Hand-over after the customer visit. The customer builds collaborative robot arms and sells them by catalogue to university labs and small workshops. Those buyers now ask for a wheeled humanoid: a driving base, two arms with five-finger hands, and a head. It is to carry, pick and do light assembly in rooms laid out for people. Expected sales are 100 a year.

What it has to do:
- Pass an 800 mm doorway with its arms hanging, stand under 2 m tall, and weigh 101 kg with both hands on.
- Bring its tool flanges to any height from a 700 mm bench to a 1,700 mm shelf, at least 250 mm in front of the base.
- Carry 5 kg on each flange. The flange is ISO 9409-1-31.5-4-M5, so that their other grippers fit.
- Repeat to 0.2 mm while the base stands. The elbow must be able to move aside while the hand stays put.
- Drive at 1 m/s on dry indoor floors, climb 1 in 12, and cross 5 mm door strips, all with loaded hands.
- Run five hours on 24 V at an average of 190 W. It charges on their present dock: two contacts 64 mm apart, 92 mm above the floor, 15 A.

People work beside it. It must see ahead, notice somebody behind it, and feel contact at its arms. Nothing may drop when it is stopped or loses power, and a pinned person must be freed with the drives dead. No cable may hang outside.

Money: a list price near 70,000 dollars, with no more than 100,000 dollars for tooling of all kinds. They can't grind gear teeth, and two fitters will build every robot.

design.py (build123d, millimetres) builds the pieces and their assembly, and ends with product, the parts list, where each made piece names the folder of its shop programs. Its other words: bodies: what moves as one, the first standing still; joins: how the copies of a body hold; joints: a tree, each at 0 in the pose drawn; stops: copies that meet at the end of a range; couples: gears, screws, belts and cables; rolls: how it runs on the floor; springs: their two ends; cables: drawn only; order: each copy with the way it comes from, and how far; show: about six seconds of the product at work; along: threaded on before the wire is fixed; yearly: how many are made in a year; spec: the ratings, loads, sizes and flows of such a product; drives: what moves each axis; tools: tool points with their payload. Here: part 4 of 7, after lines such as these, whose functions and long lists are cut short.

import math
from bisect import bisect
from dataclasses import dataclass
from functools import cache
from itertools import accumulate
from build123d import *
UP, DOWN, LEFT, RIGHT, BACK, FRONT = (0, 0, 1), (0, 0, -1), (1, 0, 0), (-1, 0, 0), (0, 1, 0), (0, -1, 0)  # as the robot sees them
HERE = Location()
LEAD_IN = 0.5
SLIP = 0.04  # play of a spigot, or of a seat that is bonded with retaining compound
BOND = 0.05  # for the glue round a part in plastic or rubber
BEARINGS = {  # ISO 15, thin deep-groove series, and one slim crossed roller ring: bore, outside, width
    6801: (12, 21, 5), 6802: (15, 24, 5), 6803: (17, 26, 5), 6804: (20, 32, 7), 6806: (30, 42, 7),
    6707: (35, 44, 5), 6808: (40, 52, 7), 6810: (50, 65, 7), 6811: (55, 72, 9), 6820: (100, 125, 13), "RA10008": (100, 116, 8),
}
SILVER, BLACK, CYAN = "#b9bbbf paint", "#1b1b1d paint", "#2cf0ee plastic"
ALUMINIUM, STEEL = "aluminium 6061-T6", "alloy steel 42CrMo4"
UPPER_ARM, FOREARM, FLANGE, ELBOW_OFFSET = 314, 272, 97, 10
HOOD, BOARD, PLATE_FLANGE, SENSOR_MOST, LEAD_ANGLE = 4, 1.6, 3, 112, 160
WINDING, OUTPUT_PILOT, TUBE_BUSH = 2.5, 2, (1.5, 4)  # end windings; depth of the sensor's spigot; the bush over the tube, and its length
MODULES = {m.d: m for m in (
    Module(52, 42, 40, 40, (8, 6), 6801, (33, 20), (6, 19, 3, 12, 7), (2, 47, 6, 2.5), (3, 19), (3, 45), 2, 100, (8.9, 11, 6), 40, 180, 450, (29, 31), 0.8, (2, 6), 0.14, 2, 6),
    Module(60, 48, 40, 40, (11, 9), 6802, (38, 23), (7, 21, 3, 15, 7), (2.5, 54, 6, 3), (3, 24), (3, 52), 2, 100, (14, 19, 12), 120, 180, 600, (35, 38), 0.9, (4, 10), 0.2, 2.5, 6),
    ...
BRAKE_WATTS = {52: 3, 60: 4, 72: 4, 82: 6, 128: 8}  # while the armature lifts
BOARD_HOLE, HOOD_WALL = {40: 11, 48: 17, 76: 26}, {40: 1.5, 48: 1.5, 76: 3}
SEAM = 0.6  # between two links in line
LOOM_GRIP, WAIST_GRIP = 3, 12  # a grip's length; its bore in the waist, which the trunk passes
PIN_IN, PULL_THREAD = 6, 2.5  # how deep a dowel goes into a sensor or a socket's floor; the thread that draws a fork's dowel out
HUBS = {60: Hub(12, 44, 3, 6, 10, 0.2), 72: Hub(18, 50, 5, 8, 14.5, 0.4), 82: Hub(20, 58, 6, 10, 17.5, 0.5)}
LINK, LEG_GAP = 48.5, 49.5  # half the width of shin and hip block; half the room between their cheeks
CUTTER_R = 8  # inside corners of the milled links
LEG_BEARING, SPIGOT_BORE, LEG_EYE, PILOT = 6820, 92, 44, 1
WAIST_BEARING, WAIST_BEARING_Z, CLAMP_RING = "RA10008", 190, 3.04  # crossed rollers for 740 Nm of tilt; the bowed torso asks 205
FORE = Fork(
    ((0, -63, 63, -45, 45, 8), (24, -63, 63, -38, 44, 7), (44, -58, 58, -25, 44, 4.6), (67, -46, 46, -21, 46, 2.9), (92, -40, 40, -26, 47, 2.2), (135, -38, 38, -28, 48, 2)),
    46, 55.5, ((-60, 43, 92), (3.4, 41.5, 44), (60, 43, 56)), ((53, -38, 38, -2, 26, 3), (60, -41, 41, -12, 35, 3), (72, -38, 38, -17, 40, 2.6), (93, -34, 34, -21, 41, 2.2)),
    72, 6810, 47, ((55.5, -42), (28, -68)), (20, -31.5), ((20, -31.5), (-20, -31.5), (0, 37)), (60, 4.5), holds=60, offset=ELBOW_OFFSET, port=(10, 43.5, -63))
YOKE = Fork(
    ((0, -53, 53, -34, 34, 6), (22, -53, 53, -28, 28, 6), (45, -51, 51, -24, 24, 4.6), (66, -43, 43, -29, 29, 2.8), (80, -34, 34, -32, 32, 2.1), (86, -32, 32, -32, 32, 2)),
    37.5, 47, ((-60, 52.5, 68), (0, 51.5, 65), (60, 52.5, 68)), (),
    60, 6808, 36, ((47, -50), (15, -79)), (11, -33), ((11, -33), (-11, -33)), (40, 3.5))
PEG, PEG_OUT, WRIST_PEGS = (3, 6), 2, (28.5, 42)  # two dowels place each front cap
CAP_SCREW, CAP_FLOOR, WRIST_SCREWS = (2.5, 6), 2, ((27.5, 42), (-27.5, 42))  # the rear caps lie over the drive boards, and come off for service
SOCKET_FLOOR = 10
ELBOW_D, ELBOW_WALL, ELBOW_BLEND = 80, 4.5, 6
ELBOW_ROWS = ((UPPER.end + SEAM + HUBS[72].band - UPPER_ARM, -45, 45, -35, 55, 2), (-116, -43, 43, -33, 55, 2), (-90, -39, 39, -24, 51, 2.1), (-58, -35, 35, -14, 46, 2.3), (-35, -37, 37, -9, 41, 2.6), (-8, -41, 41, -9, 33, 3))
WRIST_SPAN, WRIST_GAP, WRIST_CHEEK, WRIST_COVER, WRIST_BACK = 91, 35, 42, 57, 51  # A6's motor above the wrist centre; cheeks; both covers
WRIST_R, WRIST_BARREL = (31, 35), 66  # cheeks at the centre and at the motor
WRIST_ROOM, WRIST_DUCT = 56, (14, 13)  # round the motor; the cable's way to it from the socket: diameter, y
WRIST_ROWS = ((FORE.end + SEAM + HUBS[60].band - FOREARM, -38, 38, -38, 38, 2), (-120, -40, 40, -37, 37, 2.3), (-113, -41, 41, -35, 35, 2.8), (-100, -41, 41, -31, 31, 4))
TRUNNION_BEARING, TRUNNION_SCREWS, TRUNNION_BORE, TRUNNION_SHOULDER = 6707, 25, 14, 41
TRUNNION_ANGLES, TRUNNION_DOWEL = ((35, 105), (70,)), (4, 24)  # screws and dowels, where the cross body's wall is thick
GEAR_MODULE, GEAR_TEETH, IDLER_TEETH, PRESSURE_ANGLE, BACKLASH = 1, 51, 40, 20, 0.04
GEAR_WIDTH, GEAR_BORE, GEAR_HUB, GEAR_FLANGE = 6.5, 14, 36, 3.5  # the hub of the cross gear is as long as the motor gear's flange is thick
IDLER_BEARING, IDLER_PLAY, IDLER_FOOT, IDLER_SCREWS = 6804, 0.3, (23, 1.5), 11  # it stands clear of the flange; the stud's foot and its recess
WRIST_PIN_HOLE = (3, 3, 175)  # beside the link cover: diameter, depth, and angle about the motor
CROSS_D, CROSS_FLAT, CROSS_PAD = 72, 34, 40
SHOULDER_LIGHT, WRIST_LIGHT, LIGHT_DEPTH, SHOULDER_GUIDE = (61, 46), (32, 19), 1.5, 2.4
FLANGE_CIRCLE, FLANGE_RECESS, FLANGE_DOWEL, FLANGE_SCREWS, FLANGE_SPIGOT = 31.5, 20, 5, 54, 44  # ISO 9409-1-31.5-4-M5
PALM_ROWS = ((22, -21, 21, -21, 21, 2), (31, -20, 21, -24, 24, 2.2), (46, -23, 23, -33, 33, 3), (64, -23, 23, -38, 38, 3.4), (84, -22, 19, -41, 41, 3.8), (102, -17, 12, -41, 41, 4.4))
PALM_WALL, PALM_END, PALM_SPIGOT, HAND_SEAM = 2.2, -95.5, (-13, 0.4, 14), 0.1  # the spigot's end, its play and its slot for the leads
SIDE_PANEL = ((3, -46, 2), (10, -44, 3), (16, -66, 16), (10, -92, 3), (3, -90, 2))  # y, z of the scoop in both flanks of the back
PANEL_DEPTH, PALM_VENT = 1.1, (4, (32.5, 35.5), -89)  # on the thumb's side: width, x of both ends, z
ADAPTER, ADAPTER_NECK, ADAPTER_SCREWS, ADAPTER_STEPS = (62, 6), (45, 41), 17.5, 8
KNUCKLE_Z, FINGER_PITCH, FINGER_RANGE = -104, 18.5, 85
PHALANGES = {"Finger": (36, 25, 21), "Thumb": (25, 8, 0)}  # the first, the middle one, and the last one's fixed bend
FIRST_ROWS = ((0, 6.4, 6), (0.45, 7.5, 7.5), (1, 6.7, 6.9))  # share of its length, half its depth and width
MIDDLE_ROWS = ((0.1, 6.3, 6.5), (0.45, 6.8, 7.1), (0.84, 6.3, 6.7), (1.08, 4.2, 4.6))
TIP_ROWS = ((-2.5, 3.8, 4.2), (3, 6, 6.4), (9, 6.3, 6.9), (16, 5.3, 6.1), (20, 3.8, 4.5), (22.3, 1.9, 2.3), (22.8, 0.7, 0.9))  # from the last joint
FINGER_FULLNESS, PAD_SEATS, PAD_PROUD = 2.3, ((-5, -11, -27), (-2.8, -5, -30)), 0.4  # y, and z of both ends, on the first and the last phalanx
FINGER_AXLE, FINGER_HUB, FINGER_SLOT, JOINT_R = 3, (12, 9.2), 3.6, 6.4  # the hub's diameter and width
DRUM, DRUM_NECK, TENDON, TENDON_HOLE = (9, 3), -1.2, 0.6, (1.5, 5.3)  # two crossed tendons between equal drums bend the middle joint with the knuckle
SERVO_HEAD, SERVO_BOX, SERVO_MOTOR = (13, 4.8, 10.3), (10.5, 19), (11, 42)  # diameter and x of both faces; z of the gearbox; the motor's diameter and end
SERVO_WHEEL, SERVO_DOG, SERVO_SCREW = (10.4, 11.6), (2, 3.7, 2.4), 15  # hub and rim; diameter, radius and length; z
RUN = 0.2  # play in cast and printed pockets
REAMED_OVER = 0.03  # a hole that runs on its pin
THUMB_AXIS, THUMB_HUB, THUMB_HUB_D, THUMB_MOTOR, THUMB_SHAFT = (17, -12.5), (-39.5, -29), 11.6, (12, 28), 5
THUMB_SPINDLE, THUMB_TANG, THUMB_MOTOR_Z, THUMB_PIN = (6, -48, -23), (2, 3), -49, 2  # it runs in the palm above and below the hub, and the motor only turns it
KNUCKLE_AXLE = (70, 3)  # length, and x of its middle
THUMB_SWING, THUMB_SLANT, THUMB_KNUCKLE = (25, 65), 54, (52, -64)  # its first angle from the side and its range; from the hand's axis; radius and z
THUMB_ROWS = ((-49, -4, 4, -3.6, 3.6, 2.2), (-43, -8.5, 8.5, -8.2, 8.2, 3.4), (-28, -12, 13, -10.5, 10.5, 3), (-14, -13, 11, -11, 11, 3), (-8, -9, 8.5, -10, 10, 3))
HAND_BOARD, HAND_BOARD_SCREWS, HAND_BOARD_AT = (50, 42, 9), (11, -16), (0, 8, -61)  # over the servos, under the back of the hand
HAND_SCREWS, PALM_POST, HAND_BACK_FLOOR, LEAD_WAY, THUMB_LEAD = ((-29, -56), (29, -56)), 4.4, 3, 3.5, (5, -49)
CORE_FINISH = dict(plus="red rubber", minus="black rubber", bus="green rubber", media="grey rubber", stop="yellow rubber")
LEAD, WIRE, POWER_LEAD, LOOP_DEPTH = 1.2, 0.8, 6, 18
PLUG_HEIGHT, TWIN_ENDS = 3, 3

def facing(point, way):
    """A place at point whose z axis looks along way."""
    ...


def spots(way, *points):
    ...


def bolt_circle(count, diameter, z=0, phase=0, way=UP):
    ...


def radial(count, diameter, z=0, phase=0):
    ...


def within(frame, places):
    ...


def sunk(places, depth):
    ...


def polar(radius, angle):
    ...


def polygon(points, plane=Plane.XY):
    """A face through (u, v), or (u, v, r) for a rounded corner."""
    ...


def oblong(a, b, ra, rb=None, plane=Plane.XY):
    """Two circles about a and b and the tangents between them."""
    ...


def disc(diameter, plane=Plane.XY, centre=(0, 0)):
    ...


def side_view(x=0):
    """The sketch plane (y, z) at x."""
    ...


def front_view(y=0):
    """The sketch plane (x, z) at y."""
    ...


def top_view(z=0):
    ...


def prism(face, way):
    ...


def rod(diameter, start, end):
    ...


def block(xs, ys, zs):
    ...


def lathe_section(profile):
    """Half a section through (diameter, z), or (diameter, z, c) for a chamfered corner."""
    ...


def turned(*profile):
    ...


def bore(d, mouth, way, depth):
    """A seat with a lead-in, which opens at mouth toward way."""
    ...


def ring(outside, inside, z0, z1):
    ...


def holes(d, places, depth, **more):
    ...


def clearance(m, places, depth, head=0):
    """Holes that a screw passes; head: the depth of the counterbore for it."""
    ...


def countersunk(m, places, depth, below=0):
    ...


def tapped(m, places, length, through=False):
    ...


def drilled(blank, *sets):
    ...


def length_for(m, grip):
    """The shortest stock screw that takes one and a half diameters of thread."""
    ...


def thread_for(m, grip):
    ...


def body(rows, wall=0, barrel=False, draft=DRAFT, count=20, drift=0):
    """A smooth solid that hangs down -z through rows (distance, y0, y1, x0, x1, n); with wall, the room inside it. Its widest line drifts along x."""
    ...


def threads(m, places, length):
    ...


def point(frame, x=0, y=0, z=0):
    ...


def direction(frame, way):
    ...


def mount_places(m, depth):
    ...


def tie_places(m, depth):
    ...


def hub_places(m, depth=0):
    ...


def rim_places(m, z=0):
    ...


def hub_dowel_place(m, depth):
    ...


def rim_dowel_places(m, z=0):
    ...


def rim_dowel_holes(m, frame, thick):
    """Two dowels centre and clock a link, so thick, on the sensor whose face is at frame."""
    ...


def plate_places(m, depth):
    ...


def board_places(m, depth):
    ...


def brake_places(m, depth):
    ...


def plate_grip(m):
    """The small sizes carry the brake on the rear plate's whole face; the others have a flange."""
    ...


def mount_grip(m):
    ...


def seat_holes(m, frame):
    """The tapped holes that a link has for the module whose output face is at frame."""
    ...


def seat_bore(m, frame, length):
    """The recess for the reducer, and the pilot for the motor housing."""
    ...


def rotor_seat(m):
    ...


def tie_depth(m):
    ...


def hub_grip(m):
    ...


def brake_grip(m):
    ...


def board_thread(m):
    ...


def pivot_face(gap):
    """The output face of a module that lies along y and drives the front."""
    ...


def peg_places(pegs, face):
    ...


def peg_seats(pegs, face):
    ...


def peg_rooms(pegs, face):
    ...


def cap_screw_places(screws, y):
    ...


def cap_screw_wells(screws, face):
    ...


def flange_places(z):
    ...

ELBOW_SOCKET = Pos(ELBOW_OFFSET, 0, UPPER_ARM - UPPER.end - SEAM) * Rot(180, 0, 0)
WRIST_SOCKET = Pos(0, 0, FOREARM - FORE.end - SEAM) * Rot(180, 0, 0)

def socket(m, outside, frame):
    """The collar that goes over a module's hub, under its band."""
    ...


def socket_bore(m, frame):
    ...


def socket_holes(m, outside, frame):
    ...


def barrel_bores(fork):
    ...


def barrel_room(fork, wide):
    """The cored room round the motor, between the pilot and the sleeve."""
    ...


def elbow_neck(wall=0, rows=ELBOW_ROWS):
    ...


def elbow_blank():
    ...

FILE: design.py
def elbow_room():
    with BuildPart() as room:
        add(elbow_neck(ELBOW_WALL, ELBOW_ROWS[1:]))
        add(rod(ELBOW_D, (0, -60, 0), (0, 60, 0)), mode=Mode.SUBTRACT)
        add([barrel_room(FORE, ELBOW_D - 2 * ELBOW_WALL), rod(22, (14, 18, 20), (14, 14, 55)), rod(HUBS[72].bore, (0, 0, 0), (0, 0, HUBS[72].length + SOCKET_FLOOR + 3)).moved(ELBOW_SOCKET)])
    return room.part


@cache
def make_elbow_housing():
    m = MODULES[72]
    with BuildPart() as housing:
        add(elbow_blank())
        add([elbow_room(), socket_bore(m, ELBOW_SOCKET), *barrel_bores(FORE)], mode=Mode.SUBTRACT)
    return drilled(housing.part, seat_holes(m, pivot_face(FORE.gap)), socket_holes(m, 2 * ELBOW_ROWS[0][2], ELBOW_SOCKET))


WRIST_MOTOR = Pos(0, 0, WRIST_SPAN) * pivot_face(WRIST_CHEEK + 1.5)
MOTOR_GEAR, GEAR_TOP = Pos(0, 0, GEAR_FLANGE) * Rot(0, 0, 180), GEAR_FLANGE + GEAR_WIDTH
IDLER_SEAT = Pos(0, 0, WRIST_SPAN / 2) * pivot_face(WRIST_CHEEK - IDLER_FOOT[1])
IDLER_SHOULDER = IDLER_FOOT[1] + 1.5 + GEAR_FLANGE + IDLER_PLAY
IDLER_TOP = IDLER_SHOULDER + BEARINGS[IDLER_BEARING][2]


def idler_places(z):
    return bolt_circle(3, IDLER_SCREWS, z)


def wrist_outline(y, less=0):
    return oblong((0, 0), (0, WRIST_SPAN), WRIST_R[0] - less, WRIST_R[1] - less, front_view(y))


@cache
def wrist_blank():
    with BuildPart() as slot:
        loft([polygon([(-half, -50), (half, -50), (half, WRIST_SPAN + 8), (-half, WRIST_SPAN + 8)], side_view(x))
              for x, half in ((-40, WRIST_GAP + 1), (0, WRIST_GAP), (40, WRIST_GAP + 1))], ruled=True)
        add(rod(WRIST_BARREL, (0, -50, WRIST_SPAN), (0, 50, WRIST_SPAN)), mode=Mode.SUBTRACT)
    with BuildPart() as blank:
        extrude(wrist_outline(-WRIST_CHEEK), 2 * WRIST_CHEEK, BACK)
        add([body(WRIST_ROWS, count=8), socket(MODULES[60], 2 * WRIST_ROWS[0][2], WRIST_SOCKET)])
        add(slot.part, mode=Mode.SUBTRACT)
    return blank.part


def wrist_room():
    return rod(WRIST_ROOM, (0, MODULES[60].seat + 10 - WRIST_CHEEK, WRIST_SPAN), (0, WRIST_CHEEK, WRIST_SPAN))


def trunnion_bore(side):
    """The bearing's outer ring stops on its shoulder, and the two trunnions' flanges hold both cheeks between them."""
    _, outside, width = BEARINGS[TRUNNION_BEARING]
    return bore(outside + SLIP, (0, side * WRIST_CHEEK, 0), (0, side, 0), width) + rod(TRUNNION_SHOULDER, (0, 0, 0), (0, side * WRIST_CHEEK, 0))


@cache
def make_wrist_housing():
    m, (d, deep, angle) = MODULES[60], WRIST_PIN_HOLE
    pin_hole_place = within(WRIST_MOTOR * Rot(0, 0, angle), radial(1, 2 * WRIST_R[1], (WRIST_GAP - WRIST_CHEEK) / 2 - 1.5))
    with BuildPart() as housing:
        add(wrist_blank())
        add([wrist_room(), socket_bore(m, WRIST_SOCKET), seat_bore(m, WRIST_MOTOR, 14), trunnion_bore(1), trunnion_bore(-1)], mode=Mode.SUBTRACT)
        extrude(disc(IDLER_FOOT[0], Plane(IDLER_SEAT)), IDLER_FOOT[1], FRONT, mode=Mode.SUBTRACT)
    return drilled(housing.part, seat_holes(m, WRIST_MOTOR), socket_holes(m, 2 * WRIST_ROWS[0][2], WRIST_SOCKET), peg_seats(WRIST_PEGS, WRIST_CHEEK),
                   tapped(CAP_SCREW[0], cap_screw_places(WRIST_SCREWS, WRIST_CHEEK), WRIST_CHEEK - WRIST_GAP, through=True),
                   tapped(3, within(IDLER_SEAT, idler_places(0)), WRIST_CHEEK - WRIST_GAP - IDLER_FOOT[1], through=True),
                   holes(WRIST_DUCT[0], spots(UP, point(WRIST_SOCKET, 0, -WRIST_DUCT[1], HUBS[60].length)), 9), holes(d, pin_hole_place, deep, through=False))


def wrist_cover(side, outer, light=()):
    edge = 0.45 * (outer - WRIST_CHEEK)
    with BuildPart() as room:
        extrude(wrist_outline(side * WRIST_CHEEK, 2), outer - WRIST_CHEEK - 2, (0, side, 0))
        fillet(room.faces().sort_by(Axis((0, 0, 0), (0, side, 0)))[-1].edges(), edge - 2)
        feet = peg_places(WRIST_PEGS, WRIST_CHEEK) if side < 0 else cap_screw_places(WRIST_SCREWS, WRIST_CHEEK)
        add([rod(7 + side, (0, 0, 0), (0, 0, 20)).moved(place) for place in feet], mode=Mode.SUBTRACT)
    with BuildPart() as cover:
        extrude(wrist_outline(side * WRIST_CHEEK), outer - WRIST_CHEEK, (0, side, 0))
        fillet(cover.faces().sort_by(Axis((0, 0, 0), (0, side, 0)))[-1].edges(), edge)
        add(room.part, mode=Mode.SUBTRACT)
        add(peg_rooms(WRIST_PEGS, WRIST_CHEEK) if side < 0 else cap_screw_wells(WRIST_SCREWS, WRIST_CHEEK), mode=Mode.SUBTRACT)
        if light:
            outward = facing((0, side * outer, WRIST_SPAN), (0, side, 0))
            add(ring(*light, -1, 1).moved(outward), mode=Mode.SUBTRACT)
            add([rod(4, (0, 0, 0), (0, 0, -3)).moved(outward * place) for place in bolt_circle(6, sum(light) / 2)], mode=Mode.SUBTRACT)
    return cover.part


@cache
def make_link_cover():
    return wrist_cover(-1, WRIST_COVER, WRIST_LIGHT)


@cache
def make_wrist_cover():
    return wrist_cover(1, WRIST_BACK)


def trunnion_places(z, dowels=False):
    return spots(UP, *((*polar(TRUNNION_SCREWS / 2, way * angle), z) for angle in TRUNNION_ANGLES[dowels] for way in (1, -1)))


TRUNNION_LENGTH = WRIST_CHEEK + 1.5 - CROSS_FLAT + 1


@cache
def make_trunnion():
    """z = 0 is the floor of its recess in the cross body."""
    journal = BEARINGS[TRUNNION_BEARING][0]
    with BuildPart() as trunnion:
        revolve(lathe_section([(TRUNNION_BORE, 0, LEAD_IN), (journal - SLIP, 0, LEAD_IN), (journal - SLIP, TRUNNION_LENGTH - 1.5), (journal + 2.5, TRUNNION_LENGTH - 1.5),
                               (journal + 2.5, TRUNNION_LENGTH, 0.3), (TRUNNION_BORE, TRUNNION_LENGTH, LEAD_IN)]), Axis.Z)
    return drilled(trunnion.part, clearance(3, trunnion_places(TRUNNION_LENGTH), TRUNNION_LENGTH, 3.5),
                   holes(TRUNNION_DOWEL[0], trunnion_places(TRUNNION_LENGTH, True), TRUNNION_LENGTH, reamed=True))


def trunnion_seat(side):
    return Rot(0, 90 * side, 0) * Pos(0, 0, CROSS_FLAT - 1) * Rot(0, 0, 90)


@cache
def make_cross_body():
    m, end = MODULES[60], YOKE.gap - SEAM
    with BuildPart() as cross:
        with BuildSketch(front_view(-end)) as outline:
            Circle(CROSS_D / 2)
            Rectangle(2 * CROSS_FLAT, CROSS_D + 2, mode=Mode.INTERSECT)
            Rectangle(2 * CROSS_FLAT, CROSS_PAD)
            fillet([corner for corner in outline.vertices() if 20 < abs(corner.X) < CROSS_FLAT - 1], CUTTER_R)
        extrude(amount=-2 * end)
        for side in (1, -1):
            add(rod(BEARINGS[TRUNNION_BEARING][0] + SLIP, (0, 0, 0), (0, 0, 2)).moved(trunnion_seat(side)), mode=Mode.SUBTRACT)
        add(seat_bore(m, pivot_face(YOKE.gap), 60), mode=Mode.SUBTRACT)
    return drilled(
        cross.part, seat_holes(m, pivot_face(YOKE.gap)), *(tapped(3, within(trunnion_seat(side), trunnion_places(0)), 6) for side in (1, -1)),
        holes(TRUNNION_DOWEL[0], within(trunnion_seat(1), trunnion_places(0, True)), 6.5, through=False, reamed=True),
        holes(10, within(trunnion_seat(-1), spots(UP, (3, 0, 0))), 10), holes(8, spots(BACK, (-26, end, 0)), end - 4, through=False))


def gear_outline(teeth, z=0):
    """Involute teeth, of which the first lies on the x axis."""
    pitch, slant = GEAR_MODULE * teeth / 2, math.radians(PRESSURE_ANGLE)
    base_r, root, tip = pitch * math.cos(slant), pitch - 1.25 * GEAR_MODULE, pitch + GEAR_MODULE

    def flank(k, side):
        rolls = [(r, math.acos(min(1, base_r / r))) for r in (root, pitch, tip)]
        half = (math.pi * GEAR_MODULE / 2 - BACKLASH) / (2 * pitch) + math.tan(slant) - slant
        return [Vector(*polar(r, 360 * k / teeth + side * math.degrees(half - math.tan(roll) + roll)), z) for r, roll in rolls]

    edges = []
    for k in range(teeth):
        rise, fall = flank(k, -1), flank(k, 1)[::-1]
        edges += [Edge.make_three_point_arc(*rise), Edge.make_line(rise[2], fall[0]), Edge.make_three_point_arc(*fall), Edge.make_line(fall[2], flank(k + 1, -1)[0])]
    return Face(Wire(edges))


def gear_holes(top):
    return [*countersunk(3, trunnion_places(top), top), *holes(TRUNNION_DOWEL[0], trunnion_places(top, True), top, reamed=True)]


@cache
def make_gear_flange():
    """It lies on the sensor's rim, and the sensor's lead ends in its bore."""
    m = MODULES[60]
    with BuildPart() as flange:
        revolve(lathe_section([(GEAR_BORE + 4, 0), (m.d, 0, LEAD_IN), (m.d, GEAR_FLANGE, LEAD_IN), (GEAR_BORE + 4, GEAR_FLANGE)]), Axis.Z)
    return drilled(flange.part, countersunk(3, rim_places(m, GEAR_FLANGE), GEAR_FLANGE), rim_dowel_holes(m, HERE, GEAR_FLANGE),
                   tapped(3, within(MOTOR_GEAR, trunnion_places(0)), GEAR_FLANGE, through=True), holes(TRUNNION_DOWEL[0], within(MOTOR_GEAR, trunnion_places(0, True)), GEAR_FLANGE, reamed=True))


@cache
def make_motor_gear():
    with BuildPart() as gear:
        extrude(Rot(0, 0, 90) * gear_outline(GEAR_TEETH), GEAR_WIDTH, UP)
        extrude(disc(GEAR_BORE), GEAR_WIDTH, UP, mode=Mode.SUBTRACT)
    return drilled(gear.part, gear_holes(GEAR_WIDTH))


@cache
def make_cross_gear():
    with BuildPart() as gear:
        extrude(disc(GEAR_HUB), GEAR_FLANGE, UP)
        extrude(Rot(0, 0, 90) * gear_outline(GEAR_TEETH, GEAR_FLANGE), GEAR_WIDTH, UP)
        extrude(disc(GEAR_BORE), GEAR_TOP, UP, mode=Mode.SUBTRACT)
    return drilled(gear.part, gear_holes(GEAR_TOP))


@cache
def make_idler_gear():
    _, outside, width = BEARINGS[IDLER_BEARING]
    with BuildPart() as gear:
        extrude(gear_outline(IDLER_TEETH), width, UP)
        extrude(disc(outside + SLIP), width, UP, mode=Mode.SUBTRACT)
    return gear.part


@cache
def make_idler_stud():
    """z = 0 is the floor of its recess in the wrist housing."""
    journal, foot = BEARINGS[IDLER_BEARING][0] - SLIP, IDLER_FOOT[0] - SLIP
    with BuildPart() as stud:
        revolve(lathe_section([(0, 0), (foot, 0, LEAD_IN), (foot, IDLER_SHOULDER), (journal, IDLER_SHOULDER), (journal, IDLER_TOP, LEAD_IN), (0, IDLER_TOP)]), Axis.Z)
    return drilled(stud.part, clearance(3, idler_places(IDLER_TOP), IDLER_TOP, 3.2))


def tool_places(z, way=DOWN):
    return bolt_circle(4, FLANGE_CIRCLE, z, 45, way)


@cache
def make_tool_flange():
    back, wide = -YOKE.end, 2 * YOKE.rows[-1][2]
    with BuildPart() as flange:
        revolve(lathe_section([(12, back + 3, LEAD_IN), (FLANGE_SPIGOT - SLIP, back + 3, LEAD_IN), (FLANGE_SPIGOT - SLIP, back), (wide + 2, back, 1), (wide + 2, -FLANGE, 1),
                               (FLANGE_RECESS, -FLANGE, LEAD_IN), (FLANGE_RECESS, 4 - FLANGE), (12, 4 - FLANGE)]), Axis.Z)
    thick = FLANGE - YOKE.end
    return drilled(flange.part, clearance(3, flange_places(-FLANGE), thick, 6), tapped(5, tool_places(-FLANGE), thick + 3, through=True),
                   holes(FLANGE_DOWEL, bolt_circle(1, FLANGE_CIRCLE, -FLANGE, 0, DOWN), thick + 3, reamed=True))


@cache
def make_teach_button():
    with BuildPart() as button:
        revolve(lathe_section([(0, -11), (7.9, -11), (7.9, -2.5), (10.5, -2.5), (10.5, 0, 0.4), (6, 0), (6, 0.8, 0.4), (0, 0.8)]), Axis.Z)
    return button.part


# ================================================================ hands
def pin_hole(d, centre, xs=(-60, 60)):
    return rod(d, (xs[0], *centre), (xs[1], *centre))


def cross_hole(d, centre, half):
    return holes(d, spots(LEFT, (half, *centre)), 2 * half, reamed=True)


def phalanx(rows):
    """A rounded bone through rows of distance, half depth and half width."""
    return body([(at, -deep, deep, -wide, wide, FINGER_FULLNESS) for at, deep, wide in rows], draft=0, count=2 * len(rows))


def pad_seat(last, play=0):
    y, start, end = PAD_SEATS[last]
    return block((-10, 10), (y, -12), (start - play, end + play))


def drum(way, reach):
    """The tendons' drum about the origin. Its neck leaves up (1) or down (-1) behind the middle, so that they can wrap its front."""
    d, wide = DRUM
    return pin_hole(d, (0, 0), (-wide / 2, wide / 2)) + block((-wide / 2, wide / 2), (DRUM_NECK, d / 2 - 0.2), (0, way * reach))


def tendon_holes(frames, way, back=DRUM[0] / 2):
    """The tendons' ends are drawn tight through it and crimped."""
    d, z = TENDON_HOLE
    return holes(d, [frame * facing((0, back, way * z), BACK) for frame in frames], back - DRUM_NECK)


def first_station(kind, share):
    """How far from the knuckle a share of the first phalanx lies."""
    return 2 + share * (PHALANGES[kind][0] + JOINT_R - 1)


@cache
def first_bone(kind):
    return phalanx([(first_station(kind, share), deep, wide) for share, deep, wide in FIRST_ROWS])

@cache
def first_phalanx_form(kind):
    long, (hub, wide), clear = PHALANGES[kind][0], FINGER_HUB, SERVO_HEAD[0] / 2 + 0.7
    with BuildPart() as bone:
        add(first_bone(kind))
        for side in (1, -1):
            extrude(polygon([(side * wide / 2, 0), (side * wide / 2, -clear), (side * 10, -clear - 2.5), (side * 10, 0)], front_view(-10)), 20, BACK, mode=Mode.SUBTRACT)
        add(block((-10, 10), (-10, 10), (-long - 0.5, -long - 10)) - pin_hole(2 * JOINT_R, (0, -long)), mode=Mode.SUBTRACT)
        add(pin_hole(hub, (0, 0), (-wide / 2, wide / 2)))
    return bone.part


def tendon_channel(kind):
    """Open to the palm's side, and right through at both joints."""
    long, floor = PHALANGES[kind][0], DRUM[0] / 2 + 0.2
    outline = [(10, 10), (-10, 10), (-10, -long - 10), (10, -long - 10), (10, 5 - long), (floor, 5 - long), (floor, -5), (10, -5)]
    channel = prism(polygon(outline, side_view(-FINGER_SLOT / 2)), (FINGER_SLOT, 0, 0))
    rounded = channel.fillet(0.6, [edge for edge in channel.edges().filter_by(Axis.Z) if abs(edge.center().Y - floor) < 0.1])
    return [rounded, *[pad_seat(False)] * (kind == "Finger")]


@cache
def make_first_phalanx(kind):
    """Its axle is the origin. The servo's dog enters its hub, and the tendons cross in its channel."""
    long, (dog, radius, _), half = PHALANGES[kind][0], SERVO_DOG, FINGER_HUB[1] / 2
    with BuildPart() as bone:
        add(first_phalanx_form(kind))
        add(tendon_channel(kind), mode=Mode.SUBTRACT)
    return drilled(bone.part, cross_hole(FINGER_AXLE + REAMED_OVER, (0, 0), half), cross_hole(dog + REAMED_OVER, (0, -radius), half), cross_hole(FINGER_AXLE, (0, -long), 8))


def last_joint(kind):
    _, middle, bend = PHALANGES[kind]
    return Pos(0, 0, -middle) * Rot(-bend, 0, 0)


@cache
def make_fingertip(kind):
    """The middle and the last phalanx are one; the thumb has only the last."""
    middle = PHALANGES[kind][1]
    with BuildPart() as bone:
        add((phalanx(TIP_ROWS) - pad_seat(True)).moved(last_joint(kind)))
        if kind == "Finger":
            add(phalanx([(share * middle, deep, wide) for share, deep, wide in MIDDLE_ROWS]))
        add(pin_hole(2 * JOINT_R + 1, (0, 0)), mode=Mode.SUBTRACT)
        extrude(polygon([(10, -3.6), (0, -3.6), (-1, -7), (-10, -9), (-10, 0), (10, 0)], side_view(-10)), 20, LEFT, mode=Mode.SUBTRACT)
        add(drum(-1, JOINT_R + 2))
    return drilled(bone.part, cross_hole(FINGER_AXLE + REAMED_OVER, (0, 0), DRUM[1] / 2), tendon_holes([HERE], -1, JOINT_R + 1))


def pad_form(last):
    return (phalanx(TIP_ROWS) if last else first_bone("Finger")).moved(Pos(0, -PAD_PROUD, 0))


@cache
def make_grip_pad(last):
    with BuildPart() as pad:
        add(pad_form(last))
        add(pad_seat(last, RUN), mode=Mode.INTERSECT)
    return pad.part


def worm_wheel(play):
    (hub, rim), (_, near, far) = SERVO_WHEEL, SERVO_HEAD
    return [pin_hole(hub + 2 * play, (0, 0), (near - 0.1, far - 0.8 + play)), pin_hole(rim + 2 * play, (0, 0), (near + 0.8 - play, far - 0.8 + play))]


def servo_screw_place(y):
    return spots(BACK, (0, y, SERVO_SCREW))


@cache
def make_finger_servo():
    """In the knuckle's frame: motor and gearbox lie behind the finger, and the head with the worm wheel beside its hub."""
    (head, near, far), (low, high), (d, end) = SERVO_HEAD, SERVO_BOX, SERVO_MOTOR
    with BuildPart() as case:
        add([block((-d / 2, far), (-d / 2, d / 2), (low, high)), block((near, far), (-d / 2, d / 2), (0, low)), pin_hole(head, (0, 0), (near, far)), rod(d - 0.4, (0, 0, high), (0, 0, end))])
        add([*worm_wheel(0.03), pin_hole(FINGER_AXLE + 0.1, (0, 0))], mode=Mode.SUBTRACT)
    return drilled(case.part, clearance(2, servo_screw_place(d / 2), d))


@cache
def make_finger_servo_wheel():
    (dog, radius, long), near = SERVO_DOG, SERVO_HEAD[1]
    with BuildPart() as wheel:
        add([*worm_wheel(0), pin_hole(dog, (0, -radius), (near - long, near))])
        add(pin_hole(FINGER_AXLE + REAMED_OVER, (0, 0)), mode=Mode.SUBTRACT)
    return wheel.part


def knuckles():
    return [Pos((k - 1.5) * FINGER_PITCH, 0, KNUCKLE_Z) for k in range(4)]


def wrist_screw_places(d, steps=(1, 3, 6)):
    return [radial(ADAPTER_STEPS, d, -ADAPTER_SCREWS)[k] for k in steps]


def hand_screw_places(y, way):
    return spots(way, *((x, y, z) for x, z in HAND_SCREWS))


HAND_BOARD_PLACE = Pos(*HAND_BOARD_AT) * Rot(-90, 0, 0)


def hand_board_holes(z):
    return spots(UP, *((side * HAND_BOARD_SCREWS[0], HAND_BOARD_SCREWS[1], z) for side in (1, -1)))


@cache
def make_hand_adapter():
    """Its ring of holes takes a hand in steps of 45 degrees."""
    (wide, thick), (neck, bore), end = ADAPTER, ADAPTER_NECK, -PALM_ROWS[0][0]
    with BuildPart() as adapter:
        revolve(lathe_section([(12, 3, LEAD_IN), (FLANGE_RECESS - SLIP, 3, LEAD_IN), (FLANGE_RECESS - SLIP, 0), (wide, 0, LEAD_IN), (wide, -thick, 1.5), (neck, -thick), (neck, end, 0.3),
                               (bore, end, 0.3), (bore, -thick), (12, -thick)]), Axis.Z)
    return drilled(adapter.part, clearance(5, tool_places(-thick), thick), holes(FLANGE_DOWEL + 0.1, bolt_circle(1, FLANGE_CIRCLE, -thick, 0, DOWN), thick),
                   holes(3.2, wrist_screw_places(neck, range(ADAPTER_STEPS)), (neck - bore) / 2 + 0.3))


@cache
def palm_skin(wall=0):
    return body(PALM_ROWS, wall, draft=0, count=10)


def thumb_nook(s, more, low, high):
    """The corner of the palm in which the thumb's hub stands."""
    (x, y), r = THUMB_AXIS, THUMB_HUB_D / 2 + 0.5 + more
    return prism(polygon([(s * (x - r), -40), (s * (x - r), y + r, r), (s * 50, y + r), (s * 50, -40)], top_view(low)), (0, 0, high - low))


@cache
def palm_form(s):
    """The palm's outside, with the spigot for the adapter, the thumb's upper eye, and the four knuckles' drums on their brackets."""
    (x, y), (low, high), (end, play, slot), start = THUMB_AXIS, THUMB_HUB, PALM_SPIGOT, -PALM_ROWS[0][0]
    spigot, flank = ADAPTER_NECK[1] - play, point(knuckles()[-1])[0] + SERVO_HEAD[2] + 2 * RUN
    bracket = block((-DRUM[1] / 2, DRUM[1] / 2), (-10, 0), (TENDON_HOLE[1] + 1, SERVO_BOX[0] - RUN))
    with BuildPart() as form:
        add(palm_skin())
        add([block((-60, 60), (0, 60), (0, -120)), block((-flank, flank), (-60, 1), (PALM_END, -120))], mode=Mode.SUBTRACT)
        add(turned((0, start), (spigot, start), (spigot, end, 0.8), (0, end)))
        extrude(polygon([(s * x - 5, 0), (s * x - 5, y - 5, 4.9), (s * x + 5, y - 5, 4.9), (s * x + 5, 0)], top_view(high)), start - high, UP)
        add([block((-slot / 2, slot / 2), (0, 30), (0, start - 1)), thumb_nook(s, 0, low - RUN, high + RUN), thumb_nook(s, -2.5, start, 0)], mode=Mode.SUBTRACT)
        add([lug.moved(place) for place in knuckles() for lug in (drum(1, SERVO_BOX[0] - RUN), bracket)])
    return form.part


def palm_posts():
    """The places of the screws for the servos, the back and the board."""
    beds = [place * screw for place in knuckles() for screw in servo_screw_place(-SERVO_MOTOR[0] / 2)]
    return beds + hand_screw_places(0, BACK) + within(HAND_BOARD_PLACE, hand_board_holes(0))


@cache
def palm_room(s):
    """It leaves the thumb's lower eye, a saddle for its motor, the end wall, and the posts."""
    (x, y), bed, motor = THUMB_AXIS, -SERVO_MOTOR[0] / 2, THUMB_MOTOR[0] + BOND
    saddle = block((s * x - 4, s * x + 4), (-30, y), (THUMB_MOTOR_Z - 4, THUMB_MOTOR_Z - 18)) - rod(motor, (s * x, y, 0), (s * x, y, -99))
    with BuildPart() as room:
        add(palm_skin(PALM_WALL))
        add([block((-60, 60), (-60, 60), (0, -PALM_ROWS[0][0] - PALM_WALL)), block((-60, 60), (-60, bed - RUN), (PALM_END + PALM_WALL, -120))], mode=Mode.SUBTRACT)
        add([block((-DRUM[1] / 2, DRUM[1] / 2), (-30, 30), (0, SERVO_BOX[0] - RUN)).moved(place) for place in knuckles()], mode=Mode.SUBTRACT)
        add([thumb_nook(s, 1.8, THUMB_SPINDLE[1] + THUMB_TANG[1] + RUN, 0), saddle, *(rod(PALM_POST, point(place), point(place, z=-40)) for place in palm_posts())], mode=Mode.SUBTRACT)
        wide, ends, z = PALM_VENT
        extrude(oblong(*((s * end, z) for end in ends), wide / 2, plane=front_view(-1)), 30, FRONT)
    return room.part


def palm(s):
    (x, y), (lead_x, lead_z), start, half = THUMB_AXIS, THUMB_LEAD, -PALM_ROWS[0][0], DRUM[1] / 2
    with BuildPart() as hand:
        add(palm_form(s))
        add(palm_room(s), mode=Mode.SUBTRACT)
        add([rod(PALM_POST, point(place), point(place, z=-HAND_BOARD_AT[1])) for place in within(HAND_BOARD_PLACE, hand_board_holes(0))])
    eyes = [place * facing((way * half, 0, 0), (way, 0, 0)) for way in (-1, 1) for place in knuckles()[::-way][:2]]
    return drilled(
        hand.part, holes(FINGER_AXLE - 0.02, eyes, 2 * half, reamed=True), tendon_holes(knuckles(), 1), tapped(3, wrist_screw_places(ADAPTER_NECK[1] - PALM_SPIGOT[1]), 7),
        holes(THUMB_SPINDLE[0] + REAMED_OVER, spots(UP, (s * x, y, start)), start - THUMB_SPINDLE[1] - THUMB_TANG[1], reamed=True), holes(LEAD_WAY, spots(FRONT, (s * lead_x, -24, lead_z)), 4),
        tapped(2, palm_posts(), 6))


@cache
def make_left_palm():
    return palm(1)


@cache
def make_right_palm():
    return palm(-1)


@cache
def make_hand_back():
    """It reaches over the knuckles, with a notch beside each finger, and has a scooped panel in each flank."""
    head, near, far = SERVO_HEAD
    with BuildPart() as room:
        add(palm_skin(PALM_WALL))
        add([rod(7, point(place), point(place, 0, 0, 30)) for place in hand_screw_places(-1, BACK)], mode=Mode.SUBTRACT)
    with BuildPart() as back:
        add(palm_skin())
        add(prism(polygon(SIDE_PANEL, side_view(-60)), (120, 0, 0)) - palm_skin(PANEL_DEPTH), mode=Mode.SUBTRACT)
        add(room.part, mode=Mode.SUBTRACT)
        add(block((-60, 60), (0, 60), (-PALM_ROWS[0][0] - HAND_SEAM, HAND_SEAM - PALM_ROWS[-1][0])), mode=Mode.INTERSECT)
        add([block((0, far + RUN), (-1, head / 2 + RUN), (0, SERVO_BOX[1] + RUN)).moved(place) for place in knuckles()[-1:]], mode=Mode.SUBTRACT)
        add([rod(8, point(place, FINGER_PITCH / 2, 0, 1.5), point(place, FINGER_PITCH / 2, 30, 1.5)) for place in knuckles()[:-1]], mode=Mode.SUBTRACT)
        add([hole.solid() for hole in clearance(2, hand_screw_places(25, BACK), 25, 25 - HAND_BACK_FLOOR)], mode=Mode.SUBTRACT)
    return back.part


@cache
def make_hand_board():
    wide, long, corner = HAND_BOARD
    half = [(wide / 2, long / 2, 2), (wide / 2, corner - long / 2), (wide / 2 - corner, -long / 2)]
    with BuildPart() as board:
        extrude(polygon([*half, *((-p[0], *p[1:]) for p in half[::-1])]), BOARD, UP)
        add([hole.solid() for hole in holes(2.4, hand_board_holes(BOARD), BOARD)], mode=Mode.SUBTRACT)
    return board.part


THUMB_JOINT = Pos(0, -THUMB_KNUCKLE[0], THUMB_KNUCKLE[1]) * Rot(0, 0, 180) * Rot(THUMB_SLANT, 0, 0)  # in the frame of the swing, which points to -y


@cache
def thumb_skin():
    return body(THUMB_ROWS, draft=0, count=10)


def servo_pocket(floor, start, play):
    half = SERVO_MOTOR[0] / 2 + play
    return block((floor, 20), (-half, half), (start - play, SERVO_MOTOR[1] + play))


@cache
def thumb_base_form():
    low, high = THUMB_HUB
    with BuildPart() as form:
        add([part.moved(THUMB_JOINT) for part in (thumb_skin(), drum(1, SERVO_BOX[0] - 1))])
        extrude(oblong((0, 0), (0, -18), THUMB_HUB_D / 2, 4.4, top_view(low)), high - low, UP)
    return form.part


def thumb_pockets():
    return [servo_pocket(floor - BOND, start, RUN).moved(THUMB_JOINT) for floor, start in ((-SERVO_MOTOR[0] / 2, SERVO_BOX[0]), (SERVO_HEAD[1] - RUN, 0))]


@cache
def make_thumb_base():
    """Its servo lies in a pocket in the flank."""
    low, high = THUMB_HUB
    with BuildPart() as thumb:
        add(thumb_base_form())
        add(thumb_pockets(), mode=Mode.SUBTRACT)
    return drilled(
        thumb.part, holes(THUMB_SPINDLE[0] + REAMED_OVER, spots(UP, (0, 0, high)), high - low, reamed=True), cross_hole(THUMB_PIN, (0, (low + high) / 2), THUMB_HUB_D / 2),
        holes(FINGER_AXLE, within(THUMB_JOINT, spots(RIGHT, (-DRUM[1] / 2, 0, 0))), DRUM[1], reamed=True), tendon_holes([THUMB_JOINT], 1),
        holes(LEAD_WAY, within(THUMB_JOINT, spots(FRONT, (0, -10, SERVO_MOTOR[1] - 2.5))), 5))


@cache
def make_thumb_cover():
    """In the knuckle's frame; it closes the pocket over the motor."""
    with BuildPart() as cover:
        add(thumb_skin())
        add(servo_pocket(SERVO_MOTOR[0] / 2 - 1.5, SERVO_BOX[1] + 2 * RUN, RUN - BOND), mode=Mode.INTERSECT)
        add(rod(SERVO_MOTOR[0] - 0.3, (0, 0, 0), (0, 0, 60)), mode=Mode.SUBTRACT)
    return cover.part


@cache
def spindle_blank():
    d, foot, top = THUMB_SPINDLE
    with BuildPart() as blank:
        revolve(lathe_section([(0, foot), (d, foot, 0.3), (d, top, 0.3), (0, top)]), Axis.Z)
    return blank.part


@cache
def make_thumb_spindle():
    """The motor's tang enters its slot, and a cross pin turns the hub."""
    d, foot, _ = THUMB_SPINDLE
    with BuildPart() as spindle:
        add(spindle_blank())
        add(tang(0.06, foot + THUMB_TANG[1] + 0.2), mode=Mode.SUBTRACT)
    return drilled(spindle.part, holes(THUMB_PIN, spots(LEFT, (d / 2, 0, sum(THUMB_HUB) / 2)), d, reamed=True))


def tang(play, top):
    half = (THUMB_TANG[0] + play) / 2
    return block((-half, half), (-THUMB_SHAFT, THUMB_SHAFT), (THUMB_MOTOR_Z, top))


@cache
def make_thumb_motor():
    (d, long), neck = THUMB_MOTOR, THUMB_SHAFT + 0.06
    with BuildPart() as motor:
        revolve(lathe_section([(0, -long), (d, -long, 0.3), (d, 0, 0.3), (neck, 0), (neck, -1), (neck + 3, -1), (neck + 3, -7.05), (0, -7.05)]), Axis.Z)
    return motor.part


@cache
def make_thumb_motor_shaft():
    """z = 0 is the motor's face."""
    shoulder = THUMB_SPINDLE[1] - THUMB_MOTOR_Z
    with BuildPart() as shaft:
        add(rod(THUMB_SHAFT, (0, 0, 0), (0, 0, 9)) & tang(0, THUMB_SPINDLE[1] + THUMB_TANG[1]).moved(Pos(0, 0, -THUMB_MOTOR_Z)))
        revolve(lathe_section([(0, shoulder - 0.2), (THUMB_SHAFT, shoulder - 0.2), (THUMB_SHAFT, -1.05), (THUMB_SHAFT + 3, -1.05), (THUMB_SHAFT + 3, -7), (0, -7)]), Axis.Z)
    return shaft.part


@cache
def make_knuckle_axle():
    with BuildPart() as axle:
        Cylinder(FINGER_AXLE / 2, KNUCKLE_AXLE[0])
        chamfer(axle.edges().filter_by(GeomType.CIRCLE), 0.3)
    return axle.part


# ================================================================ putting together
PIECES, PLACES, BODIES, SEATS, SENSORS, BORES, PLUGS = {}, {}, {"base": []}, {}, {}, {}, {}
JOINS, JOINTS, COUPLES, SPRINGS, STOPS, DRIVES, CABLES, ORDER = ([] for _ in range(8))


def made(name, material, finish, **more):
    PIECES[name] = {"folder": name.lower().replace(" ", "_"), "material": material, "finish": finish, **more}


def bought(name, unit, material, finish, grams, **more):
    PIECES[name] = {"bought": unit, "material": material, "finish": finish, "grams": round(grams, 1), **more}


@dataclass
class Bench:
    """A frame on a body, in which copies are placed; each is entered in the order of assembly as it goes on."""

    frame: Location
    body: str
    steps: list

    def at(self, place=HERE, body=None):
        return Bench(self.frame * place, body or self.body, self.steps)

    def aside(self):
        return Bench(self.frame, self.body, [])

    def copy(self, piece, place=HERE, body=None):
        PLACES.setdefault(piece, []).append(self.frame * place)
        name = f"{piece}-{len(PLACES[piece])}"
        BODIES.setdefault(body or self.body, []).append(name)
        return name

    def step(self, names, way, travel, **more):
        move = {"from": direction(self.frame, way), "travel": travel} if self.steps and way else {}
        self.steps.append({"put": names, **move, **more})
        return names

    def put(self, piece, place=HERE, way=UP, travel=60, body=None, **joins):
        """One copy, which comes from the side way; joins: press=, glue= and so on, with the copy that holds it."""
        (name,) = self.step([self.copy(piece, place, body)], way, travel)
        JOINS.extend([name, other, kind] for kind, other in joins.items())
        return name

    def each(self, piece, places, travel=30, body=None):
        """Copies that each come along their own z axis; those that come the same way go on in one step."""
        ways = {}
        for place in places:
            ways.setdefault(tuple(direction(place, UP)), []).append(self.copy(piece, place, body))
        return [name for way, names in ways.items() for name in self.step(names, way, travel)]

    def screws(self, m, length, places, kind="ISO4762", sunk_by=0, travel=3):
        """Every screw that goes into metal is set with medium-strength threadlocker."""
        tapping = kind == "TAPPING"
        piece = {"ISO4762": "Screw M", "ISO10642": "Countersunk screw M", "ISO7380": "Button screw M", "TAPPING": "Tapping screw "}[kind] + f"{m}x{length}"
        PIECES[piece] = {"bought": f"{kind} {'' if tapping else 'M'}{m}x{length}", "finish": "blackened steel"}
        return self.each(piece, sunk(places, sunk_by), length + sunk_by + travel)

    def bearing(self, number, place, inner_body, outer_body, way=UP, travel=60):
        bore, outside, width = BEARINGS[number]
        kind = "crossed roller bearing" if number == WAIST_BEARING else "sealed ball bearing"
        unit = f"BEARING {number}" if number in range(6800, 6805) else f"{kind} {number}, {bore} x {outside} x {width}"
        names = []
        for part, body, share in (("inner", inner_body, 0.35), ("outer", outer_body, 0.65)):
            bought(f"Bearing {number} {part} ring", unit, "bearing steel 100Cr6", "steel", share * 0.004 * (outside**2 - bore**2) * width)
            names.append(self.copy(f"Bearing {number} {part} ring", place, body))
        return self.step(names, way, travel)

    def fit(self, name, group, way, travel, *onward):
        """A group that was built aside; onward: a second way and travel, further out."""
        self.steps.append({"group": name, "steps": group.steps})
        if onward:
            self.step([f"@{name}"], None, 0, path=[[round(v * far, 3) for v in direction(self.frame, w)] for w, far in ((way, travel), onward)])
        else:
            self.step([f"@{name}"], way if len(self.steps) > 1 else None, travel)

    def hinge(self, name, moves, axis=UP, **more):
        JOINTS.append({"name": name, "type": "hinge", "on": self.body, "moves": moves, "at": point(self.frame), "axis": direction(self.frame, axis), **more})

    def slide(self, name, moves, axis, ends, between, **more):
        """between: for each end, the two copies that meet there."""
        JOINTS.append({"name": name, "type": "slide", "on": self.body, "moves": moves, "at": point(self.frame), "axis": direction(self.frame, axis), "range": ends, **more})
        STOPS.extend({"joint": name, "at": end, "between": list(pair)} for end, pair in zip(ends, between))

    def standard(self, name, unit, places, travel=30, **joins):
        """Catalogue parts that each come along their own z axis."""
        PIECES[name] = {"bought": unit}
        names = self.each(name, places, travel)
        JOINS.extend([name, other, kind] for name in names for kind, other in joins.items())
        return names

    def dowels(self, d, length, places, travel=20, **joins):
        return self.standard(f"Dowel {d}x{length}", f"ISO2338 {d}x{length}", places, travel, **joins)

    def pinned(self, piece, d, length, places, way=UP, travel=20):
        """One copy, whose dowels are pressed in on an anvil before it goes on."""
        group = self.aside()
        name = group.put(piece)
        group.dowels(d, length, places, length + 4, press=name)
        self.fit(f"{self.body} pinned {piece.lower()}", group, way, travel)
        return name

    def way(self, *points):
        """Points of a cable's way: (x, y, z), each followed by its heading."""
        return [[self.body, point(self.frame, *p), direction(self.frame, heading)] for p, heading in zip(points[::2], points[1::2])]


def cable(d, *ways, finish="black rubber"):
    """Where its way turns back, it stands out in a loop."""
    points = [p for way in ways for p in way]
    through = points[:1]
    for (body_name, start, heading), after in zip(points, points[1:]):
        reach, ahead = Vector(after[1]) - Vector(start), Vector(heading)
        if ahead.dot(Vector(after[2])) < -0.9:
            across_ = reach - ahead * reach.dot(ahead)
            top = Vector(start) + across_ / 2 + ahead * (max(reach.dot(ahead), 0) + min(across_.length / 2, LOOP_DEPTH))
            through.append([body_name, top, list(across_.normalized())])
        through.append(after)
    CABLES.append({"d": d, "finish": finish, "through": [[body_name, [round(v, 2) for v in at], [round(v, 4) for v in heading]] for body_name, at, heading in through]})


def backward(way):
    return [[body_name, place, [-v for v in heading]] for body_name, place, heading in way[::-1]]


def twin(d, *ways, data=False, flat=None):
    """A red and a black lead side by side, parted at both ends for their terminals; data: a twisted pair lies between them; flat: the normal of a face on which they end."""
    points, sides = [p for way in ways for p in way], []
    for k, (_, _, heading) in enumerate(points, 1):
        side = Vector(*heading).cross(Vector(*flat) if flat and k == len(points) else Vector(0.2, 0.9, 0.3)).normalized()
        sides.append(-side if sides and side.dot(sides[-1]) < 0 else side)
    apart = [TWIN_ENDS, *[(d + 0.1) * (1 + data)] * (len(points) - 2), TWIN_ENDS]
    for way, core in ((-0.5, "plus"), (0.5, "minus"), (0, "bus"))[: 2 + data]:
        cable(d, [[body_name, Vector(at) + side * way * gap, heading] for (body_name, at, heading), side, gap in zip(points, sides, apart)], finish=CORE_FINISH[core])


def span(limits, posed):
    return [limits[0] - posed, limits[1] - posed]


for size, m in MODULES.items():
    reducer = f"strain wave reducer {size}, ratio {m.ratio}, {m.torque[0]} Nm, with crossed roller bearing"
    motor, brake = f"frameless motor {m.stator[0]} mm, 48 V {m.watts} W", f"spring-applied brake {m.brake_d} mm, {m.holds} Nm, with counter plate and floating disc on a hub"
    brake += f", {BRAKE_WATTS[size] / 4} W held open at half voltage, four times that to lift at 48 V"
    made(f"Motor housing {size}", ALUMINIUM, "aluminium")
    made(f"Rotor shaft {size}", STEEL, "steel")
    made(f"Rear plate {size}", ALUMINIUM, "aluminium")
    made(f"Torque sensor {size}", STEEL, "blackened steel")
    made(f"Cable tube {size}", "stainless steel 304", "stainless steel")
    made(f"Encoder hood {size}", ALUMINIUM, "aluminium")
    made(f"Drive board {m.tail}", "FR4", "green")
    bought(f"Ring gear {size}", reducer, "steel", "blackened steel", 0.21 * m.grams)
    bought(f"Flexspline {size}", reducer, "steel", "steel", 0.1 * m.grams, threads=threads(m.hub[0], hub_places(m, m.sensor), thread_for(m.hub[0], hub_grip(m))))
    bought(f"Wave generator {size}", reducer, "steel", "steel", 0.035 * m.grams)
    bought(f"Lip seal {size}", f"rotary shaft seal {m.output_d} x {m.output_d + 6} x 2.5", "rubber NBR", "black rubber", size / 40)
    bought(f"Sensor liner {size}", f"polyamide sleeve {m.tube[0]} x {m.tube[0] + 1}, cut to length", "PA6", "black plastic", size / 200)
    bought(f"Lead sleeve {size}", f"silicone sleeve for a {m.lead} mm lead, {m.plate - m.end + 1} long", "silicone", "black rubber", 0.1)
    bought(f"Stator {size}", motor, "copper", "copper", 0.0048 * (m.stator[0] ** 2 - m.stator[1] ** 2) * m.lengths[3])
    bought(f"Rotor {size}", motor, "steel", "steel", 0.0058 * ((m.stator[1] - 0.8) ** 2 - rotor_seat(m) ** 2) * (m.lengths[3] - 4))
    bought(f"Brake coil {size}", brake, "steel", "zinc steel", 0.06 * m.grams * (m.brake_d / m.tail) ** 2, threads=threads(m.small, board_places(m, m.brake), board_thread(m)))
    bought(f"Brake hub {size}", brake, "steel", "steel", 0.04 * m.shaft * m.lengths[4])
    bought(f"Brake disc {size}", brake, "steel", "dark grey plastic", 0.006 * m.grams)
    bought(f"Motor encoder ring {size}", f"magnetic absolute encoder ring, one pole pair, bore {m.shaft_end}", "steel", "dark grey plastic", size / 15)
    bought(f"Output encoder ring {size}", f"reflective absolute encoder ring, 18 bit, bore {m.tube[0]}", "stainless steel 304", "stainless steel", size / 40)
    bought(f"Tube bush {size}", f"dry plain bush for 5 m/s, {m.tube[0]} x {m.tube[0] + TUBE_BUSH[0]} x {TUBE_BUSH[1]}", "PTFE", "black plastic", size / 200)
    bought(f"Gauge bridge {size}", f"foil strain gauges, full bridge 1000 ohm, on a flexible carrier {m.hub_d} mm, 3.3 V", "PET", "#b5651d plastic", size / 200)


def loom_grip(bench, seat, bore, z, holder):
    if bore:
        bought(f"Loom grip {seat}x{bore}", f"slit strain-relief bush {seat} x {LOOM_GRIP}, gripping {bore - 1.5} to {bore}", "rubber EPDM", "black rubber", 0.1 + (seat**2 - bore**2) / 350)
        bench.put(f"Loom grip {seat}x{bore}", Pos(0, 0, z), DOWN, 10, glue=holder)

def module(bench, size, name, moves, turned_to, axis, rides=False, grip=None, pins=None, **limits):
    """Builds a module aside, screws it into the link on the bench, and enters its axis. The bench's frame is its output face; turned_to: that face as the
    other link holds it; rides: the module is in the link that moves; grip: the bore for another loom than its size's, 0 for none;
    pins: the length of other rim dowels than its size's and their depth in the sensor, () for none."""
    m, fixed, spins = MODULES[size], bench.body, f"{name} rotor"
    unit, core, output = bench.aside(), bench.aside().at(body=spins), Bench(turned_to, moves, bench.steps)
    width, length, grip = BEARINGS[m.bearing][2], m.board + 20, m.grip if grip is None else grip
    housing = unit.put(f"Motor housing {size}")
    front = unit.bearing(m.bearing, Pos(0, 0, -m.front), spins, fixed, DOWN, m.end - m.gear_end + 5)
    stator = unit.put(f"Stator {size}", way=DOWN, travel=40, glue=housing)
    shaft = core.put(f"Rotor shaft {size}")
    rotor = core.put(f"Rotor {size}", way=DOWN, glue=shaft)
    core.put(f"Tube bush {size}", Pos(0, 0, 0.2 - m.brake), DOWN, 10, press=shaft)
    unit.fit(f"{name} rotor", core, DOWN, length)
    rear = unit.bearing(m.bearing, Pos(0, 0, -m.end - width), spins, fixed, DOWN, 40)
    plate = unit.put(f"Rear plate {size}", way=DOWN, travel=40)
    unit.screws(m.small, length_for(m.small, plate_grip(m)), plate_places(m, m.end + plate_grip(m)))
    unit.put(f"Lead sleeve {size}", Pos(*polar(m.lead_circle / 2, LEAD_ANGLE), -m.plate), DOWN, 15, glue=plate)
    _, _, hub = unit.step([unit.copy(f"Brake coil {size}"), unit.copy(f"Brake disc {size}", body=spins), unit.copy(f"Brake hub {size}", body=spins)], DOWN, 30)
    unit.screws(m.small, length_for(m.small, brake_grip(m)), brake_places(m, m.plate + brake_grip(m)))
    unit.put(f"Motor encoder ring {size}", way=DOWN, travel=10, body=spins, glue=shaft)
    wave = unit.put(f"Wave generator {size}", travel=30, body=spins)
    reducer = Bench(turned_to, moves, [])  # its dowel is pressed in while the cup is empty, and its floor lies on an anvil
    gear, spline = reducer.step([unit.copy(f"Ring gear {size}"), reducer.copy(f"Flexspline {size}")], None, 0)
    reducer.dowels(*m.dowel, hub_dowel_place(m, m.sensor + m.dowel[1] / 2), press=spline)
    unit.fit(f"{name} reducer", reducer, UP, 30)
    unit.screws(m.mount[0], round(m.seat - m.sensor - 1.2 - tie_depth(m)), tie_places(m, m.sensor + 1), sunk_by=tie_depth(m))
    unit.put(f"Lip seal {size}", Pos(0, 0, -m.sensor - 3.5), travel=10, press=gear)
    tube = unit.put(f"Cable tube {size}", way=DOWN, travel=length, body=moves, glue=spline)
    unit.put(f"Output encoder ring {size}", way=DOWN, travel=10, body=moves, glue=tube)
    unit.put(f"Encoder hood {size}", way=DOWN, travel=10)
    board = unit.put(f"Drive board {m.tail}", Pos(0, 0, -m.board) * Rot(180, 0, 0), DOWN, 15)
    unit.screws(m.small, length_for(m.small, BOARD + HOOD), board_places(m, m.board + BOARD))
    loom_grip(unit, BOARD_HOLE[m.tail], grip, -m.board - (BOARD + LOOM_GRIP) / 2, board)
    JOINS.extend([[front[0], shaft, "press"], [rear[0], shaft, "press"], [front[1], housing, "glue"], [rear[1], plate, "glue"], [wave, shaft, "press"], [hub, shaft, "press"]])
    bench.fit(f"{name} module", unit, UP, length)
    bench.screws(m.mount[0], length_for(m.mount[0], mount_grip(m)), mount_places(m, m.sensor + 1), sunk_by=m.mount[3])
    gauged = output.aside()
    sensor = gauged.put(f"Torque sensor {size}")
    pins = (m.dowel[1], m.dowel[1] / 2 + 0.5) if pins is None else pins
    if pins:  # pressed in while the bare sensor's rim lies on an anvil
        gauged.dowels(m.dowel[0], pins[0], rim_dowel_places(m, -pins[1]), press=sensor)
    liner = gauged.put(f"Sensor liner {size}", Pos(0, 0, -m.sensor - OUTPUT_PILOT), travel=20, glue=sensor)
    loom_grip(gauged, m.tube[0], grip, -m.sensor - OUTPUT_PILOT, liner)
    gauged.put(f"Gauge bridge {size}", travel=15, glue=sensor)
    output.fit(f"{name} sensor", gauged, UP, 25)
    output.screws(m.hub[0], length_for(m.hub[0], hub_grip(m)), hub_places(m), sunk_by=m.hub[0] + 0.5)
    (bench.at(body=moves) if rides else bench).hinge(name, fixed if rides else moves, axis, **limits)
    bench.hinge(spins, spins, axis)
    SEATS[name], SENSORS[name], BORES[name] = (bench, m, output), sensor, grip or m.tube[1]
    COUPLES.append({"follows": spins, "drive": name, "ratio": m.ratio if rides else -m.ratio, "between": [wave, spline], "unit": True})
    DRIVES.append({"joint": name, "by": [stator, rotor], "rated": min(m.torque), "peak": m.torque[1], "speed": m.speed, "brake": True})
    return output


def socket_pins(size):
    """A sensor's dowels that run through a socket hub, into the floor of the socket."""
    return HUBS[size].length + 2 * PIN_IN, PIN_IN


def pin_fork(bench, name, cheek):
    """A fork comes on and off across its dowels, so these go in last, where no press may load the sensor: they slide in, set in retaining compound like the fork's bearing.
    They reach the cheek's outer face, and are drawn out by their threads."""
    _, m, output = SEATS[name]
    d, length = m.dowel[0], 2 * math.ceil((cheek + PIN_IN) / 2)
    piece = f"Pull dowel {d}x{length}"
    bought(piece, f"slip-fit pull dowel, hardened and ground, {d} g6 x {length}, tapped M{PULL_THREAD}", "bearing steel 100Cr6", "steel", 0.0055 * d * d * length)
    JOINS.extend([pin, SENSORS[name], "glue"] for pin in Bench(output.frame, output.body, bench.steps).each(piece, rim_dowel_places(m, cheek - length), 25))


def far_bearing(bench, size, number, reach, barrel, barrel_body, cheek):
    """Sleeve and bearing opposite a module's output. The bench stands on the fork; its frame is the barrel's end, looking out."""
    sleeve = bench.put(f"Pivot sleeve {size}", travel=30, body=barrel_body, glue=barrel)
    inner, outer = bench.bearing(number, Pos(0, 0, reach), barrel_body, bench.body, travel=20)
    JOINS.extend([[inner, sleeve, "glue"], [outer, cheek, "glue"]])


for name in ("Shin", "Cable guide", "Driven cheek", "Bearing cheek", "Foot plate", "Stop bar", "Left thigh plate", "Right thigh plate", "Thigh web", "Hip block", "Waist sleeve"):
    made(name, ALUMINIUM, BLACK)
made("Shin lid", "aluminium 5052-H32", BLACK)
made("Waist drum", ALUMINIUM, "aluminium")
for name in ("Inner clamp ring", "Outer clamp ring"):
    made(name, "stainless steel 304", "stainless steel")
made("Left pedestal cover", "PA12", BLACK)
made("Right pedestal cover", "PA12", BLACK)
made("Thigh cover", "ABS", SILVER)


def leg_bearing(bench, z, journal, cheek_body):
    inner, outer = bench.bearing(LEG_BEARING, Pos(-LEG_GAP, 0, z) * Rot(0, -90, 0), bench.body, cheek_body, RIGHT, 20)
    JOINS.append([inner, journal, "glue"])
    return outer
